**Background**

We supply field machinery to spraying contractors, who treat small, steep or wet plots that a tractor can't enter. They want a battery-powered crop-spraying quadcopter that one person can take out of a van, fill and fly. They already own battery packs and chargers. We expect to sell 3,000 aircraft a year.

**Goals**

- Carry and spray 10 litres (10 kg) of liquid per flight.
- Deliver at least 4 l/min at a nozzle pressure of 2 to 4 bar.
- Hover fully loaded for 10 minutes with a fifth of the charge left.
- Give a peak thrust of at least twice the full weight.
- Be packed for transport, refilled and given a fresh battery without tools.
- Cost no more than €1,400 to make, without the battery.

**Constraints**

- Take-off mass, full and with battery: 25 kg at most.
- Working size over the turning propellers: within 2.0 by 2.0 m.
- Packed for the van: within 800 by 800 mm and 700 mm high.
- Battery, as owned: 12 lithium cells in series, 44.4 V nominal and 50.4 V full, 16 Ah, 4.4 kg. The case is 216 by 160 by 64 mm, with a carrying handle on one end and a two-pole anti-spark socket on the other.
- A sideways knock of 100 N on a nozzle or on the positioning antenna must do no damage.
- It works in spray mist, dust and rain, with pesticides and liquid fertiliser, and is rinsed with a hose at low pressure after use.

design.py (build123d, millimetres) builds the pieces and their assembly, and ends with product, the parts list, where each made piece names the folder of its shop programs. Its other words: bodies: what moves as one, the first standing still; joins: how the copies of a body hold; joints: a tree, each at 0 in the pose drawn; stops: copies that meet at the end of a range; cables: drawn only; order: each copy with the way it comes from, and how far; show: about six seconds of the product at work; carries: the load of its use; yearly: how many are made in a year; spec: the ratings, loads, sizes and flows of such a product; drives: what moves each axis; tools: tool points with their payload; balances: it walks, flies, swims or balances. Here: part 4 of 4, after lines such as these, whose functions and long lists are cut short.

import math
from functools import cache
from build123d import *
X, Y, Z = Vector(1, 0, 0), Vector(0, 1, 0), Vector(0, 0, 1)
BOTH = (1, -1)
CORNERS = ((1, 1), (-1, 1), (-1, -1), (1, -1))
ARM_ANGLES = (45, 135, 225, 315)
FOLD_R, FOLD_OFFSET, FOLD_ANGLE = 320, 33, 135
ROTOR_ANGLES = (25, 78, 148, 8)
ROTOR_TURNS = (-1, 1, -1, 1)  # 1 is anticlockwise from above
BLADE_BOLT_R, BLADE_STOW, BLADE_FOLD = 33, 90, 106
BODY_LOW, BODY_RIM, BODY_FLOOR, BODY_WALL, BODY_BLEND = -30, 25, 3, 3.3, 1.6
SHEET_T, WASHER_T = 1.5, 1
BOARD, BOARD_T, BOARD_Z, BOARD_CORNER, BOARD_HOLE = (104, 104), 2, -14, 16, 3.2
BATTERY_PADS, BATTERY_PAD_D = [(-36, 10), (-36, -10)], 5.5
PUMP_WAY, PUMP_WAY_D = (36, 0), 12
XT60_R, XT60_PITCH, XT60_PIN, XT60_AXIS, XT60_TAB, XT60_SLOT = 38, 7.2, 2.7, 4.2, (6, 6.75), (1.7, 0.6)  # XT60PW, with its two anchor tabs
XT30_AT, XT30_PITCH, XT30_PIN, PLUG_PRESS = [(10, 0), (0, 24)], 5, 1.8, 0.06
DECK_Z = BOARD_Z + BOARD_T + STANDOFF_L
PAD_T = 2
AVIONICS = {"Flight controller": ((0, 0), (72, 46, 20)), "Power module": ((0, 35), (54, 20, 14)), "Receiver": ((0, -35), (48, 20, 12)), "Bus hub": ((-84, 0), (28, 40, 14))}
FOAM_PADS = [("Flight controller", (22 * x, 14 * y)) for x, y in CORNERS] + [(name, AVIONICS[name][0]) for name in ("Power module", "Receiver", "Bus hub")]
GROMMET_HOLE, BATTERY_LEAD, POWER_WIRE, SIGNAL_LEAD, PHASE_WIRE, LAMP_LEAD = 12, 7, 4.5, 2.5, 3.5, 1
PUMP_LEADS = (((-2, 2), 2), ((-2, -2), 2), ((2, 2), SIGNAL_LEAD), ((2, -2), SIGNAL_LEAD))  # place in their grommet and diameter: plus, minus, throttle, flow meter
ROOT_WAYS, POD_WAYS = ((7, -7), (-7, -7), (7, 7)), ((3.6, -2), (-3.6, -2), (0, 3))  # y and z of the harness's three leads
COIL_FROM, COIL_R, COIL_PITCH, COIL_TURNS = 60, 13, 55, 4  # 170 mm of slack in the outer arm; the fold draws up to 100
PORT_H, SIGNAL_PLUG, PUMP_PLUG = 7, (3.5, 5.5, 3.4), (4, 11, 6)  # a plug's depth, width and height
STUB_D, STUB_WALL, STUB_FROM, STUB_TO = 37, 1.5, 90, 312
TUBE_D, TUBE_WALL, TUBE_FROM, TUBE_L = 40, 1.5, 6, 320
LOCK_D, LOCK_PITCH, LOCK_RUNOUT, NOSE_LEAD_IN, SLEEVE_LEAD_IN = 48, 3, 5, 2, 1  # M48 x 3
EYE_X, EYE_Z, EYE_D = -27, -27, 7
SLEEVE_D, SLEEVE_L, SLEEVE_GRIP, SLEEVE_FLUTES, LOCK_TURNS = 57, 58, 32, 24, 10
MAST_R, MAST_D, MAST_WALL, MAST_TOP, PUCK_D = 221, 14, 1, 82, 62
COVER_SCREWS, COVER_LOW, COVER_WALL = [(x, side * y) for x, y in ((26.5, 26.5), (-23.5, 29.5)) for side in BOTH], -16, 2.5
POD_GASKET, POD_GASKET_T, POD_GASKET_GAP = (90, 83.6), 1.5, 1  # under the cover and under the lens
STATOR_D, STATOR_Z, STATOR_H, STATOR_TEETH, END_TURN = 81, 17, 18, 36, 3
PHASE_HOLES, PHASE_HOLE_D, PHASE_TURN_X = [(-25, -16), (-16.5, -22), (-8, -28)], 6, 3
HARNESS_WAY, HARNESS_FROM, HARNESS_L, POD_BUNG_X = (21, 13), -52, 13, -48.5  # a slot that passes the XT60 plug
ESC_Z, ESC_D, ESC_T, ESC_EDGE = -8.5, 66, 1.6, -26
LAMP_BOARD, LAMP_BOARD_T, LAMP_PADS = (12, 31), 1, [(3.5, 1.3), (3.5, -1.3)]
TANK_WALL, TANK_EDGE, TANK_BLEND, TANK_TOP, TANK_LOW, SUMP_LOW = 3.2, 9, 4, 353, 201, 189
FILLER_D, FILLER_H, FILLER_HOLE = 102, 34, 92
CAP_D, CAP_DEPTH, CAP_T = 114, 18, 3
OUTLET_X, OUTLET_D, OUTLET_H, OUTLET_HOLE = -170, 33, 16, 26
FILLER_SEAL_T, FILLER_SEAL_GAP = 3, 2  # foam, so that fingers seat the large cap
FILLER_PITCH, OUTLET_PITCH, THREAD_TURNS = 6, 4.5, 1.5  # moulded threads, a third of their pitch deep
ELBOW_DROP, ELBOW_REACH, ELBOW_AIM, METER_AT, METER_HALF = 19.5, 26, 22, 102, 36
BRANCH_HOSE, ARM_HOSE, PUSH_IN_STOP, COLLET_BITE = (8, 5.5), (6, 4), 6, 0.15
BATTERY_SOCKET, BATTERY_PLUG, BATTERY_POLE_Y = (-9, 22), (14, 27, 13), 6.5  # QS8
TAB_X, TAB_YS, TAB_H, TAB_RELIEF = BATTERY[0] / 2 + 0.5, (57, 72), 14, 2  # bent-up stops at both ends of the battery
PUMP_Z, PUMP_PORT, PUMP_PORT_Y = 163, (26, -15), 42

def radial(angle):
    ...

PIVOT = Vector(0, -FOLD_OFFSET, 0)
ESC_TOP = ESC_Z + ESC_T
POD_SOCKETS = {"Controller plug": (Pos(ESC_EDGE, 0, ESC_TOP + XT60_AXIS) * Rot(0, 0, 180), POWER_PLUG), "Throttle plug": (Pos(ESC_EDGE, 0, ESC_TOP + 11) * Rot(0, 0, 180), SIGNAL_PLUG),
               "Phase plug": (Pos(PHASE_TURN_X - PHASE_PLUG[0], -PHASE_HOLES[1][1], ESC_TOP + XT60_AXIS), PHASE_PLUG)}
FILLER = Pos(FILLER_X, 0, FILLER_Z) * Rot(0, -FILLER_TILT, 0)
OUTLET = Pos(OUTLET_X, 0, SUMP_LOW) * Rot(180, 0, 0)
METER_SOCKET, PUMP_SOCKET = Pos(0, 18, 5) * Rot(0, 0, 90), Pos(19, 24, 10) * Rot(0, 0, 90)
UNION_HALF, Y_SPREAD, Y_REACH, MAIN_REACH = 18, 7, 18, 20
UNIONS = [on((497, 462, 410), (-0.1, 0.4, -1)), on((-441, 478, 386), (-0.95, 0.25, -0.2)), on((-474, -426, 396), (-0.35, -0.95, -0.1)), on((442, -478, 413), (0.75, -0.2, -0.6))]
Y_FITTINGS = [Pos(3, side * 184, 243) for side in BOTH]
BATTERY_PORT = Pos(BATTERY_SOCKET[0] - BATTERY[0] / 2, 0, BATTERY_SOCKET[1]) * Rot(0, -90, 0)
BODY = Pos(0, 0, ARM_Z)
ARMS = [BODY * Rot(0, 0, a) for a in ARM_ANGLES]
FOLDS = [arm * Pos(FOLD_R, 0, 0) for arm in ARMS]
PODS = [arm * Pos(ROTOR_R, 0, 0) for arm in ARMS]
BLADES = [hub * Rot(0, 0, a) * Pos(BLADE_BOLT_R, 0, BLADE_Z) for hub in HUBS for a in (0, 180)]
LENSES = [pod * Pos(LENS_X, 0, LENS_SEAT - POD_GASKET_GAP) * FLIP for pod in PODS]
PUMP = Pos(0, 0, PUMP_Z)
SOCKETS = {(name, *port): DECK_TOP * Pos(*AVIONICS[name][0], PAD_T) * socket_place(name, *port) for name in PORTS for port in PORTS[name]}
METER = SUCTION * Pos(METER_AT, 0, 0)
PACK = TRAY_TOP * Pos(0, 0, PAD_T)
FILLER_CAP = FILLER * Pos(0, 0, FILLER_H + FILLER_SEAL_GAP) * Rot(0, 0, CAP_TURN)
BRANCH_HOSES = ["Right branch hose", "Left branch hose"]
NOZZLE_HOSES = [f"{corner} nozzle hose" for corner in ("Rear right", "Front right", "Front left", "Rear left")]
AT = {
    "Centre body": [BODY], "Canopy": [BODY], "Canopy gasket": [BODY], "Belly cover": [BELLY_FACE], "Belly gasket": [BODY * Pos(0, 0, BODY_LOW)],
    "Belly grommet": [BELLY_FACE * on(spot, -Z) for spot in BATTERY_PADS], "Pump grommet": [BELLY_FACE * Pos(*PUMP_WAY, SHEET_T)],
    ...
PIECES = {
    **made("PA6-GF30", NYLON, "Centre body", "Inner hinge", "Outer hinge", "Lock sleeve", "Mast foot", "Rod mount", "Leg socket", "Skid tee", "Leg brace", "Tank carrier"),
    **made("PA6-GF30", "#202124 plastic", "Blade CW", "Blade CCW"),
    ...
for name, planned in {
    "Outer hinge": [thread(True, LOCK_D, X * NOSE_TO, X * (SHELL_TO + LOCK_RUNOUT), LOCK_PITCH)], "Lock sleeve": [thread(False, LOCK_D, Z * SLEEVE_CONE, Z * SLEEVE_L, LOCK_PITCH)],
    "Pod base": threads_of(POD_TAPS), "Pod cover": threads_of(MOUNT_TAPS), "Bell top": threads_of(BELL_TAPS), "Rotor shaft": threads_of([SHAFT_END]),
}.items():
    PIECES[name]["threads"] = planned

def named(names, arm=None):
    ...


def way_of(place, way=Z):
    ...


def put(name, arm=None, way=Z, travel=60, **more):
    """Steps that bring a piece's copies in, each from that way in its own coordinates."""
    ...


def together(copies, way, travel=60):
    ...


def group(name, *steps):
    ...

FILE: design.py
def screwed_on(cap, neck, pitch):
    return [{"put": [cap], "from": way_of(neck), "travel": 45, "lead": pitch, "at": neck.position}]


def bolted(name, arm=None):
    return put(f"{name} bolt", arm) + put(f"{name} nut", arm, travel=12)


def joined(first, second, how, arm=None):
    """Pairs the copies of two pieces, in their order."""
    these, those = named([first], arm), named([second], arm)
    return [[copy, those[k * len(those) // len(these)], how] for k, copy in enumerate(these)]


def stowed(k, away=0):
    """A rotor with its blades folded together, over its arm or that far round from it."""
    turn = (ARM_ANGLES[k] + 90 + away - ROTOR_ANGLES[k] + 180) % 360 - 180
    return {f"rotor {k + 1}": ROTOR_TURNS[k] * turn, f"blade fold {k + 1}a": BLADE_STOW, f"blade fold {k + 1}b": -BLADE_STOW}


BODIES = {"frame": ["Centre body-1"], "pump rotor": ["Pump rotor-1"], "filler cap": named(["Filler cap", "Filler seal", "Tether eye", "Vent valve"])}
JOINTS = [{"name": "pump", "type": "hinge", "on": "frame", "moves": "pump rotor", "at": PUMP.position, "axis": X},
          {"name": "filler", "type": "screw", "on": "frame", "moves": "filler cap", "at": FILLER_CAP.position, "axis": way_of(FILLER), "pitch": FILLER_PITCH, "range": [0, 1080], "comes_out": True}]
DRIVES = [{"joint": "pump", "by": ["Pump-1", "Pump rotor-1"], "rated": 0.15, "peak": 0.3, "speed": 21000}]
STOPS = []
JOINS = [join for pair in (
    ("Canopy insert", "Centre body", "press"), ("Board insert", "Centre body", "press"), ("Socket insert", "Centre body", "press"),  # knurled and set hot
    ("Status lamp", "Centre body", "glue"), ("Canopy gasket", "Centre body", "glue"), ("Belly gasket", "Belly cover", "glue"),
    ("Cover gasket", "Pod cover", "glue"), ("Lens gasket", "Pod cover", "glue"), ("Lamp seal", "Pod cover", "glue"),
    ("Pod dowel", "Pod base", "press"),  # m6 in a reamed hole, with retaining compound
    ("Foam pad", "Electronics plate", "glue"), ("Battery pad", "Battery plate", "glue"),
    ("Belly grommet", "Belly cover", "snap"), ("Pump grommet", "Belly cover", "snap"), ("Antenna grommet", "Centre body", "snap"), ("Phase grommet", "Pod base", "snap"),
    ("Motor socket", "Distribution board", "solder"), ("Small socket", "Distribution board", "solder"),
    ("Motor plug", "Motor socket", "press"), ("Small plug", "Small socket", "press"), ("Battery plug", "Battery", "press"),  # sprung contacts, parted by hand
    ("Meter plug", "Flow meter", "press"), ("Pump plug", "Pump", "press"), *[(plug, "Motor controller", "press") for plug in POD_SOCKETS],  # latched
    ("Mast foot", "Inner arm", "glue", 2), ("Antenna base", "Antenna mast", "glue"), ("Antenna", "Antenna base", "glue"), ("Outer arm", "Outer hinge", "glue"), ("Drop rod", "Rod mount", "glue"),
    ("Root collar", "Inner arm", "press"), ("Root bung", "Inner arm", "press"), ("Pod bung", "Pod base", "press"), ("Skid cap", "Skid", "press"), ("Strainer", "Outlet seal", "press"),
    ("Clamp cap", "Outer arm", "clamp"), ("Pod base", "Outer arm", "clamp"), ("Leg", "Leg brace", "clamp"),
    ("Stator", "Pod base", "glue"), ("Magnet ring", "Bell top", "glue"), ("Motor controller", "Pod cover", "glue"),
    ("Bearing outer ring", "Pod base", "press"), ("Bearing inner ring", "Rotor shaft", "press"),  # H7 and k5 seats with retaining compound, drawn at nominal size
    ("Rotor shaft", "Bell top", "press"), ("Bore circlip", "Pod base", "snap"),
    ("Tether ring", "Tank", "press"), ("Vent valve", "Filler cap", "snap"), ("Filler seal", "Filler cap", "press"), ("Outlet seal", "Outlet cap", "press"),
    ("Tank hose", "Flow meter", "press"), ("Pump hose", "Flow meter", "press"), ("Inlet hose", "Pump", "press"), ("Feed hose", "Pump", "press"),  # stretched over barbs
    ("Pump hose", "Inlet elbow", "press"), ("Inlet hose", "Inlet elbow", "press"),
    ("Tank hose", "Outlet elbow", "press"), ("Feed hose", "Hose splitter", "press"),  # here and at every push-in fitting a toothed collet holds the hose
    ("Battery strap", "Battery", "tie"), ("Battery strap", "Battery plate", "tie"),  # drawn through its buckle and closed by hook and loop
) for join in joined(*pair)] + [[f"{name}-1", f"Foam pad-{k + 1}", "glue"] for k, (name, _) in enumerate(FOAM_PADS)]
JOINS += [[f"Signal plug-{k + 1}", f"{name}-1", "press"] for k, (name, *_) in enumerate(SOCKETS)]  # latched
JOINS += [[f"{name}-1", fitting, "press"] for k, name in enumerate(BRANCH_HOSES) for fitting in ("Hose splitter-1", f"Y fitting-{k + 1}")]
JOINS += [[f"{name}-1", fitting, "press"] for k, name in enumerate(NOZZLE_HOSES) for fitting in named(["Hose union", "Nozzle body", "Twin nozzle body"], k)]
JOINS += [[f"Feed clip-{k + 1}", f"{name} hose-1", "clamp"] for k, name in enumerate(("Feed", "Inlet", "Tank", "Pump"))]
JOINS += [[f"Hose ferrule-{k + 1}", f"{name}-1", "crimp"] for k, name in enumerate(NOZZLE_HOSES)]

for k in range(4):
    n = k + 1
    BODIES[f"arm {n}"] = named(["Outer hinge", "Outer arm", "Pod base", "Clamp cap", "Clamp screw", "Pod cover", "Cover screw", "Motor controller", "Stator", "Bearing outer ring", "Bearing spacer",
                                "Bore circlip", "Green lens", "Red lens", "Lamp board", "Lens screw", "Rod mount", "Mount screw", "Drop rod", "Nozzle body", "Twin nozzle body", "Nozzle cap",
                                "Nozzle tip", "Nozzle screw", "Hose union", "Pod bung", "Phase grommet", "Arm rivet", "Pivot washer", "Pod dowel",
                                "Cover gasket", "Lens gasket", "Lamp seal", "Hose ferrule", *POD_SOCKETS], k) + named([NOZZLE_HOSES[k]])
    BODIES[f"sleeve {n}"] = [f"Lock sleeve-{n}"]
    BODIES[f"bell {n}"] = named(["Bell top", "Magnet ring", "Rotor shaft", "Bearing inner ring", "Inner spacer", "Shaft washer", "Shaft screw",
                                 "Propeller hub", "Hub screw", "Hub plate", "Blade washer", "Blade spring", "Blade bush", "Blade bolt", "Blade nut"], k)
    JOINTS += [
        {"name": f"fold {n}", "type": "hinge", "on": "frame", "moves": f"arm {n}", "at": (FOLDS[k] * Pos(PIVOT)).position, "axis": -Z, "range": [0, FOLD_ANGLE],  # the pod then lies at the next hinge
         "after": {f"lock {n}": 360 * LOCK_TURNS, **stowed(k), **stowed((k - 1) % 4, 180)}, "holds_by": [f"Pivot washer-{2 * n}", f"Inner hinge-{n}"]},
        {"name": f"lock {n}", "type": "screw", "on": f"arm {n}", "moves": f"sleeve {n}", "at": AT["Lock sleeve"][k].position, "axis": way_of(ARMS[k], X), "pitch": LOCK_PITCH,
         "range": [0, 360 * LOCK_TURNS], "comes_out": True},  # it leaves its thread and stays on the tube
        {"name": f"rotor {n}", "type": "hinge", "on": f"arm {n}", "moves": f"bell {n}", "at": PODS[k].position + Z * STATOR_Z, "axis": Z * ROTOR_TURNS[k]}]
    STOPS += [{"joint": f"fold {n}", "at": 0, "between": [f"Outer arm-{n}", f"Inner hinge-{n}"]}, {"joint": f"lock {n}", "at": 0, "between": [f"Lock sleeve-{n}", f"Outer hinge-{n}"]},
              {"joint": f"fold {n}", "at": FOLD_ANGLE, "between": [f"Pod base-{n}", f"Inner hinge-{(k - 1) % 4 + 1}"]}]
    # A full aircraft hovers on 63 N a rotor: 2900 rpm, 2 N m. Full throttle on a charged pack, 48 V under load, gives 145 N: 4400 rpm, 4.6 N m, 50 A
    DRIVES.append({"joint": f"rotor {n}", "by": [f"Stator-{n}", f"Magnet ring-{n}"], "rated": 2.3, "peak": 5, "speed": 26400})
    for j, (letter, copy) in enumerate(zip("ab", named(["Blade CW", "Blade CCW"], k))):
        BODIES[f"blade {n}{letter}"] = [copy]
        JOINTS.append({"name": f"blade fold {n}{letter}", "type": "hinge", "on": f"bell {n}", "moves": f"blade {n}{letter}", "at": BLADES[2 * k + j].position, "axis": Z,
                       "range": [-BLADE_FOLD, BLADE_FOLD], "holds_by": [f"Blade washer-{4 * k + 2 * j + 2}", copy]})


def arm_order(k):
    n, out = k + 1, way_of(ARMS[k], X)
    low, high = zip(named(["Bearing outer ring"], k), named(["Bearing inner ring"], k))
    return (group(f"outer arm {n}", put("Outer hinge", k), put("Outer arm", k, X, 80), put("Arm rivet", k, travel=15), put("Pivot washer", k, travel=10))
            + together([f"@outer arm {n}"], out) + bolted("Pivot", k) + put("Lock sleeve", k, travel=340)
            + group(f"bell {n}", put("Bell top", k), put("Rotor shaft", k), put("Magnet ring", k, -Z))
            + group(f"pod {n}", put("Pod base", k), put("Pod dowel", k, -Z), put("Phase grommet", k), put("Pod bung", k, -X, 7),
                    together(high, -Z), put("Bearing spacer", k, -Z), put("Inner spacer", k, -Z), together(low, -Z), put("Bore circlip", k, -Z), put("Stator", k),
                    together([f"@bell {n}"], Z), put("Shaft washer", k), put("Shaft screw", k))  # an anvil under the lower inner ring takes the press
            + together([f"@pod {n}"], -Z, 80) + put("Clamp cap", k) + put("Clamp screw", k)
            + group(f"cover {n}", put("Pod cover", k), put("Cover gasket", k), put("Lens gasket", k), put("Lamp board", k), put("Green lens", k), put("Red lens", k), put("Lens screw", k),
                    [{"put": named(["Lamp seal"], k), "in_place": "poured"}], put("Motor controller", k), *[put(plug, k, X, 10) for plug in POD_SOCKETS])  # the leads reach the cover 50 mm below the pod
            + together([f"@cover {n}"], -Z, 50) + put("Cover screw", k) + put("Rod mount", k, -Z) + put("Mount screw", k) + put("Drop rod", k, -Z)
            + group(f"nozzle {n}", together(named(["Nozzle body", "Twin nozzle body", "Nozzle cap", "Nozzle tip"], k), -Z), put("Hose ferrule", k), put(NOZZLE_HOSES[k], travel=15))
            + together([f"@nozzle {n}"], -Z, 30) + put("Nozzle screw", k))  # the hose's tail leads up the rod and out of its slot


def propeller_order(k):
    washers = named(["Blade washer"], k)
    return (group(f"propeller {k + 1}", put("Propeller hub", k), put("Blade nut", k), put("Blade bush", k), together(washers[::2], Z), put("Blade CW", k), put("Blade CCW", k),
                  together(washers[1::2], Z), put("Blade spring", k), put("Hub plate", k), put("Blade bolt", k))
            + together([f"@propeller {k + 1}"], Z) + put("Hub screw", k))


ORDER = (
    put("Centre body") + put("Canopy insert") + put("Board insert") + put("Socket insert") + put("Status lamp") + put("Antenna grommet")
    + group("board", put("Distribution board"), put("Motor socket"), put("Small socket")) + together(["@board"], Z) + put("Standoff")
    + group("belly", put("Belly cover"), put("Belly grommet"), put("Pump grommet"), put("Belly gasket")) + together(["@belly"], -Z) + put("Belly screw")
    + put("Inner arm", way=X) + bolted("Arm") + put("Root bung", way=-X, travel=12) + put("Root collar", travel=180) + put("Mast foot", way=X, travel=120) + put("Inner hinge", way=X) + bolted("Hinge") + put("Pad screw")
    + together(named(["Leg socket"]), -Z) + put("Socket screw") + put("Leg", way=-Z) + bolted("Leg") + put("Tank carrier", way=-Z, travel=360) + put("Leg brace", way=-Z, travel=200)
    + put("Skid tee", way=-Z) + put("Skid", way=X, travel=340) + bolted("Tee") + bolted("Skid") + put("Skid cap") + bolted("Brace")
    + [step for k in range(4) for step in arm_order(k)]
    + group("outlet", put("Outlet cap"), put("Outlet seal", way=-Z), put("Strainer", way=-Z), put("Outlet elbow", way=-Z))
    + group("pump", together(["Pump-1", "Pump rotor-1"], -Z), put("Pump bracket", way=Y), put("Pump screw"))
    + group("tank", put("Tank"), put("Tank insert"), put("Tether ring"), screwed_on("@outlet", OUTLET, OUTLET_PITCH), put("Battery plate"), put("Plate washer"), put("Plate screw"),
            together(["@pump"], -Z), put("Bracket washer"), put("Bracket screw"), put("Tank hose", way=X, travel=25),
            together(["Feed clip-3"], radial(ELBOW_AIM), 15), put("Flow meter", way=X, travel=12), together(["Feed clip-4"], radial(ELBOW_AIM), 15),
            put("Inlet hose", way=Y, travel=15), together(["Feed clip-2"], Y, 30), put("Inlet elbow", way=Y, travel=20), [{"put": ["Pump hose-1"], "in_place": "threaded"}])
    + [{"put": ["@tank"], "path": [[0, 0, -30], [-450, 0, 0]]}] + put("Tank washer") + put("Tank bolt")
    + put("Feed hose", way=-Y, travel=15) + together(["Feed clip-1"], -Y, 40) + put("Hose splitter", way=-Y, travel=20) + [{"put": named(BRANCH_HOSES), "in_place": "threaded"}]
    + put("Y fitting", travel=15) + put("Hose union", way=-Z, travel=15)
    + put("Motor plug", way=X, travel=10) + put("Small plug") + put("Electronics plate") + put("Deck screw") + put("Foam pad") + [step for name in AVIONICS for step in put(name)]
    + [step for name in ("Signal plug", "Meter plug", "Pump plug") for step in put(name, way=X, travel=8)]
    + put("Antenna mast") + bolted("Mast") + put("Antenna base") + put("Antenna") + put("Canopy gasket") + put("Canopy") + put("Sealing washer") + put("Canopy screw")
    + [step for k in range(4) for step in propeller_order(k)]
    + group("cap", put("Filler cap"), put("Filler seal", way=-Z), put("Tether eye"), put("Vent valve")) + screwed_on("@cap", FILLER, FILLER_PITCH)
    + put("Battery pad", travel=10) + [{"put": ["Battery-1"], "path": [[0, 0, TAB_H], [280, 0, 0]]}] + [{"put": named(["Battery strap"]), "in_place": "threaded"}] + put("Battery plug", way=X, travel=18))


def cable(d, finish, *points):
    """Points are (body, place, point in it) and maybe a direction; without one it runs on toward the next."""
    spots = [(place * Pos(Vector(point))).position for _, place, point, *_ in points]
    through = []
    for k, (body, place, _, *way) in enumerate(points):
        legs = [(b - a).normalized() for a, b in zip(spots[max(k - 1, 0):k + 1], spots[max(k, 1):k + 2])]
        through.append([body, spots[k], (way_of(place, Vector(way[0])) if way else sum(legs, Vector())).normalized()])
    return {"d": d, "finish": finish, "through": through}


def run(body, place, *points):
    return [(body, place, *(point if len(point) == 2 else [point])) for point in points]


# Supply rails
#   44.4 V (50.4 V full), 65 A in hover, 218 A peak: battery -> one keyed QS8 plug -> two 8 AWG leads -> distribution board.
#     Four XT60 sockets, 54 A peak each -> 12 AWG pairs inside the arms -> XT60 plug -> 80 A motor controller -> MR60 plug -> three phase wires -> stator.
#     One XT30 socket, 1.4 A -> the pump's own driver. One XT30 socket, 0.4 A -> power module.
#   5 V, 3 A: power module -> flight controller -> receiver, status lamp, flow meter and bus hub -> antenna, each by one multi-core lead.
#   12 V, 20 mA: each motor controller -> its lamp board.
# Signals: flight controller -> one PWM lead to each motor controller and to the pump; Hall pulses come from the flow meter.
# There is no brake, encoder or stop button: the radio disarms the motors, and the battery plug isolates the aircraft.
WORLD, CLEAR_HOSE, LEAD_COLOURS = Location(), "#e9e9ec plastic", ("red rubber", "black rubber", "white rubber")
PLUG_Z, PORT_Z, SMALL_PLUG_TOP = BOARD_Z + BOARD_T + XT60_AXIS, DECK_Z + SHEET_T + PAD_T + PORT_H, BOARD_Z + BOARD_T + 15
HOSE_SAGS = ([(305, 300, 468), (440, 398, 464)], [(-248, 252, 457), (-281, 297, 410), (-330, 347, 366), (-391, 402, 376)], [(-290, -290, 436), (-377, -355, 397)], [(305, -310, 471), (385, -395, 459)])
PAST_TANK = ((0, 85, 440), (0, 135, 366), (0, 170, 335), (0, 160, 288))


def leaves(socket, size=SIGNAL_PLUG, y=0):
    return "frame", socket, (size[0], y, 0), X


def enters(socket, size=SIGNAL_PLUG, y=0):
    return "frame", socket, (size[0], y, 0), -X


def controller(side, y):
    return SOCKETS["Flight controller", side, y]


def plugged(k, plug, y):
    place, size = POD_SOCKETS[plug]
    return f"arm {k + 1}", PODS[k] * place, (size[0], y, 0), -X


def along_arm(k, lead):
    """Through the root bung, past the hinge, round the slack coil and through the pod's bung."""
    arm, (y, z) = f"arm {k + 1}", ROOT_WAYS[lead]
    spokes = [Vector(0, y, z).normalized().rotate(Axis.X, 90 * q) * COIL_R for q in range(4 * COIL_TURNS + 1)]
    coil = [(X * (COIL_FROM + q * COIL_PITCH / 4) + spoke, X * COIL_PITCH / math.tau + X.cross(spoke)) for q, spoke in enumerate(spokes)]
    return (run("frame", ARMS[k], ((STUB_FROM, y, z), X), ((FOLD_R - 22, y, z), X)) + run(arm, FOLDS[k], ((TUBE_FROM + 4, y, z), X), *coil)
            + run(arm, PODS[k], ((POD_BUNG_X, *POD_WAYS[lead]), X), ((POD_BUNG_X + 6, *POD_WAYS[lead]), X))
            + [plugged(k, "Throttle plug" if lead == 2 else "Controller plug", -POD_WAYS[lead][0])])


def phase_lead(k, x, y):
    """Down through the deck and half way round the tower, which leaves slack to lower the cover."""
    level, bend = ESC_TOP + XT60_AXIS, PHASE_TURN_X - PHASE_HOLES[-1][0]
    floor = [((along, y, level), X) for along in sorted({x + bend, PHASE_TURN_X})]
    return run(f"arm {k + 1}", PODS[k], ((x, y, STATOR_Z - END_TURN), -Z), ((x, y, level + bend), -Z), *floor, ((PHASE_TURN_X - y, 0, level), Y)) + [plugged(k, "Phase plug", PHASE_HOLES[1][1] - y)]


def through_belly(lead):
    return run("frame", BODY * Pos(PUMP_WAY) * Pos(PUMP_LEADS[lead][0]), (Z * (BOARD_Z + 6), -Z), (Z * (BODY_LOW - 6), -Z))


CABLES = []
for k, arm in enumerate(f"arm {n}" for n in range(1, 5)):
    x, y = CORNERS[k]
    for lead, side in enumerate(BOTH):  # each arm's three leads run in one braided sleeve
        CABLES.append(cable(POWER_WIRE, LEAD_COLOURS[lead], *run("frame", ARMS[k], ((XT60_R + 25, side * XT60_PITCH / 2, PLUG_Z), X)), *along_arm(k, lead)))
        CABLES.append(cable(LAMP_LEAD, LEAD_COLOURS[lead], *run(arm, PODS[k], ((ESC_EDGE, -LAMP_PADS[lead][1], ESC_Z + 1), -X)),
                            *run(arm, LENSES[k], ((*LAMP_PADS[lead], -POD_GASKET_GAP - COVER_WALL), Z), ((*LAMP_PADS[lead], 0), Z))))
    CABLES.append(cable(SIGNAL_LEAD, LEAD_COLOURS[2], leaves(controller(x, 16 * y)), *run("frame", BODY, ((x * 53, y * 24, DECK_Z), (0, y * 0.5, -1))), *along_arm(k, 2)))
    CABLES += [cable(PHASE_WIRE, "orange rubber", *phase_lead(k, *spot)) for spot in PHASE_HOLES]  # their plug is soldered on once they are through the deck
    CABLES.append(cable(ARM_HOSE[0], CLEAR_HOSE, *run("frame", Y_FITTINGS[y < 0], ((x * Y_SPREAD, 0, PUSH_IN_STOP), Z), ((x * Y_SPREAD, 0, Y_REACH), Z)),  # a 6 x 4 hose that slides in its eye
                        *run("frame", WORLD, (x * 42, y * 180, 328), (x * 43, y * 165, 402), (x * 56, y * 158, 456 + 6 * y), (x * 112, y * 164, 481 + 6 * y)),
                        *run("frame", FOLDS[k], ((EYE_X - 6, 0, EYE_Z), X), ((EYE_X + 3, 0, EYE_Z), X), (8, 0, EYE_Z - 8)), *run(arm, WORLD, *HOSE_SAGS[k]),
                        *run(arm, UNIONS[k], ((0, 0, -UNION_HALF), Z), ((0, 0, -PUSH_IN_STOP), Z))))
for side, colour, pad in zip(BOTH, LEAD_COLOURS, BATTERY_PADS):
    CABLES += [
        cable(BATTERY_LEAD, "black rubber", *run("frame", BODY, ((*pad, BOARD_Z), -Z), ((*pad, BODY_LOW - 4), -Z), ((-66, pad[1], -62), (-1, 0, -0.2))),
              *run("frame", PACK * BATTERY_PORT, ((36, side * BATTERY_POLE_Y, 0), -X)), enters(PACK * BATTERY_PORT, BATTERY_PLUG, side * BATTERY_POLE_Y)),
        cable(2, colour, *run("frame", BODY, ((0, XT30_AT[1][1] + side * 2.5, SMALL_PLUG_TOP), Z), ((28, 32 + side * 2.5, 16), X), ((52, 38 + side * 1.5, DECK_Z), Z), ((27, 38 + side * 1.5, PORT_Z), -X))),
        cable(2, colour, *run("frame", BODY, ((XT30_AT[0][0], side * 2.5, SMALL_PLUG_TOP), Z), ((22, side * 2, SMALL_PLUG_TOP + 12), X)), *through_belly(BOTH.index(side)),
              *run("frame", Pos(34 + side * 1.2, 0, 0), *PAST_TANK, (0, 70, 200)), enters(PUMP * PUMP_SOCKET, PUMP_PLUG, 2 - side * 1.3))]
CABLES += [
    cable(SIGNAL_LEAD, "white rubber", leaves(controller(1, 8)), *run("frame", BODY, ((52, 6, DECK_Z), -Z)), *through_belly(2),
          *run("frame", Pos(38, 0, 0), *PAST_TANK, (0, 70, 200)), enters(PUMP * PUMP_SOCKET, PUMP_PLUG, -3)),
    cable(SIGNAL_LEAD, "black rubber", leaves(controller(1, 0)), *run("frame", BODY, ((52, -1, DECK_Z), -Z)), *through_belly(3),
          *run("frame", Pos(41, 0, 0), *PAST_TANK, (-30, 130, 200), (-80, 108, 160), (-122, 86, 150)), enters(METER * METER_SOCKET)),
    cable(SIGNAL_LEAD, "black rubber", leaves(SOCKETS["Power module", -1, 0]), *run("frame", BODY, ((-55, 21, PORT_Z + 5), -Y)), enters(controller(-1, 8))),
    cable(SIGNAL_LEAD, "black rubber", leaves(SOCKETS["Receiver", -1, 0]), *run("frame", BODY, ((-55, -21, PORT_Z + 5), Y)), enters(controller(-1, -8))),
    cable(3, "black rubber", leaves(controller(-1, 0)), enters(SOCKETS["Bus hub", 1, 0])),
    cable(SIGNAL_LEAD, "black rubber", leaves(controller(1, -8)), *run("frame", BODY, ((56, -28, PORT_Z + 6), -Y), (40, -80, 28)), *run("frame", AT["Status lamp"][0], ((0, 0, -10), Z))),
    cable(3, "black rubber", *run("frame", AT["Antenna"][0] * Rot(0, 0, 125), ((PUCK_D / 2, 0, 10), X), ((43, 0, -2), -Z), (24, 4, -28), (16, 14, -50)),
          *run("frame", ARMS[2], (185, -14, 27)), *run("frame", AT["Antenna grommet"][0], ((0, 0, 6), -Z), ((0, 0, -8), -Z)),
          *run("frame", BODY, (-122, -32, 28)), enters(SOCKETS["Bus hub", -1, -8])),
    cable(3.5, "black rubber", *run("frame", FILLER, ((-FILLER_D / 2 - 8, 0, 4), -X), ((-90, 0, 23), Z), ((-60, 0, 42), X)), *run("filler cap", FILLER, ((-9, 0, FILLER_H + FILLER_SEAL_GAP + CAP_T + 1.8), X)))]  # tether


def all_arms(joint, value):
    return {f"{joint} {n}": value for n in range(1, 5)}


SPIN = 2160
STOWED = {joint: angle + SPIN * joint.startswith("rotor") for k in range(4) for joint, angle in stowed(k).items()}

product = {
    "name": "Ten-litre crop-spraying quadcopter",
    "yearly": 3000,
    "pieces": PIECES,
    "bodies": BODIES,
    "joins": JOINS,
    "joints": JOINTS,
    "stops": STOPS,
    "drives": DRIVES,
    "balances": True,
    "tools": [{"on": "Tank-1", "at": [-15, 0, 285], "payload_kg": 10}],
    "carries": [{"on": ["Tank-1"], "newtons": 100}],
    "cables": CABLES,
    "order": ORDER,
    "show": [
        {"light": True, "seconds": 0.3},
        {"move": {**all_arms("rotor", SPIN), "pump": SPIN}, "seconds": 3, "steady": True},
        {"move": {**STOWED, **all_arms("lock", 360 * LOCK_TURNS)}, "seconds": 1.2},
        {"move": all_arms("fold", FOLD_ANGLE), "seconds": 1.3},
        {"move": all_arms("fold", 0), "seconds": 1.2},
        {"move": {**dict.fromkeys(STOWED, 0), **all_arms("rotor", SPIN), **all_arms("lock", 0)}, "seconds": 1},
    ],
    "spec": {
        "grams": 14400,  # 10 kg with propulsion, and a battery of 4.4 kg
        "volts": 44.4,
        "watts": 2900,  # in loaded hover
        "loads": [{"on": f"Propeller hub-{n}", "newtons": 147, "way": Z} for n in range(1, 5)]  # peak thrust
        + [{"on": "Tank-1", "newtons": 385, "way": -Z}]  # tank, liquid, battery and pump at full thrust
        + [{"on": copy, "newtons": 100, "way": X} for copy in ("Nozzle body-1", "Antenna-1")],  # a knock
        "flows": [{"of": "water", "bar": 0.1, "in": [OUTLET_X, 0, SUMP_LOW + 25], "out": [PUMP_PORT[0], 2 - PUMP_PORT_Y, PUMP_Z + PUMP_PORT[1]], "bore": 3.5}],  # the suction side and on through the pump
    },
}
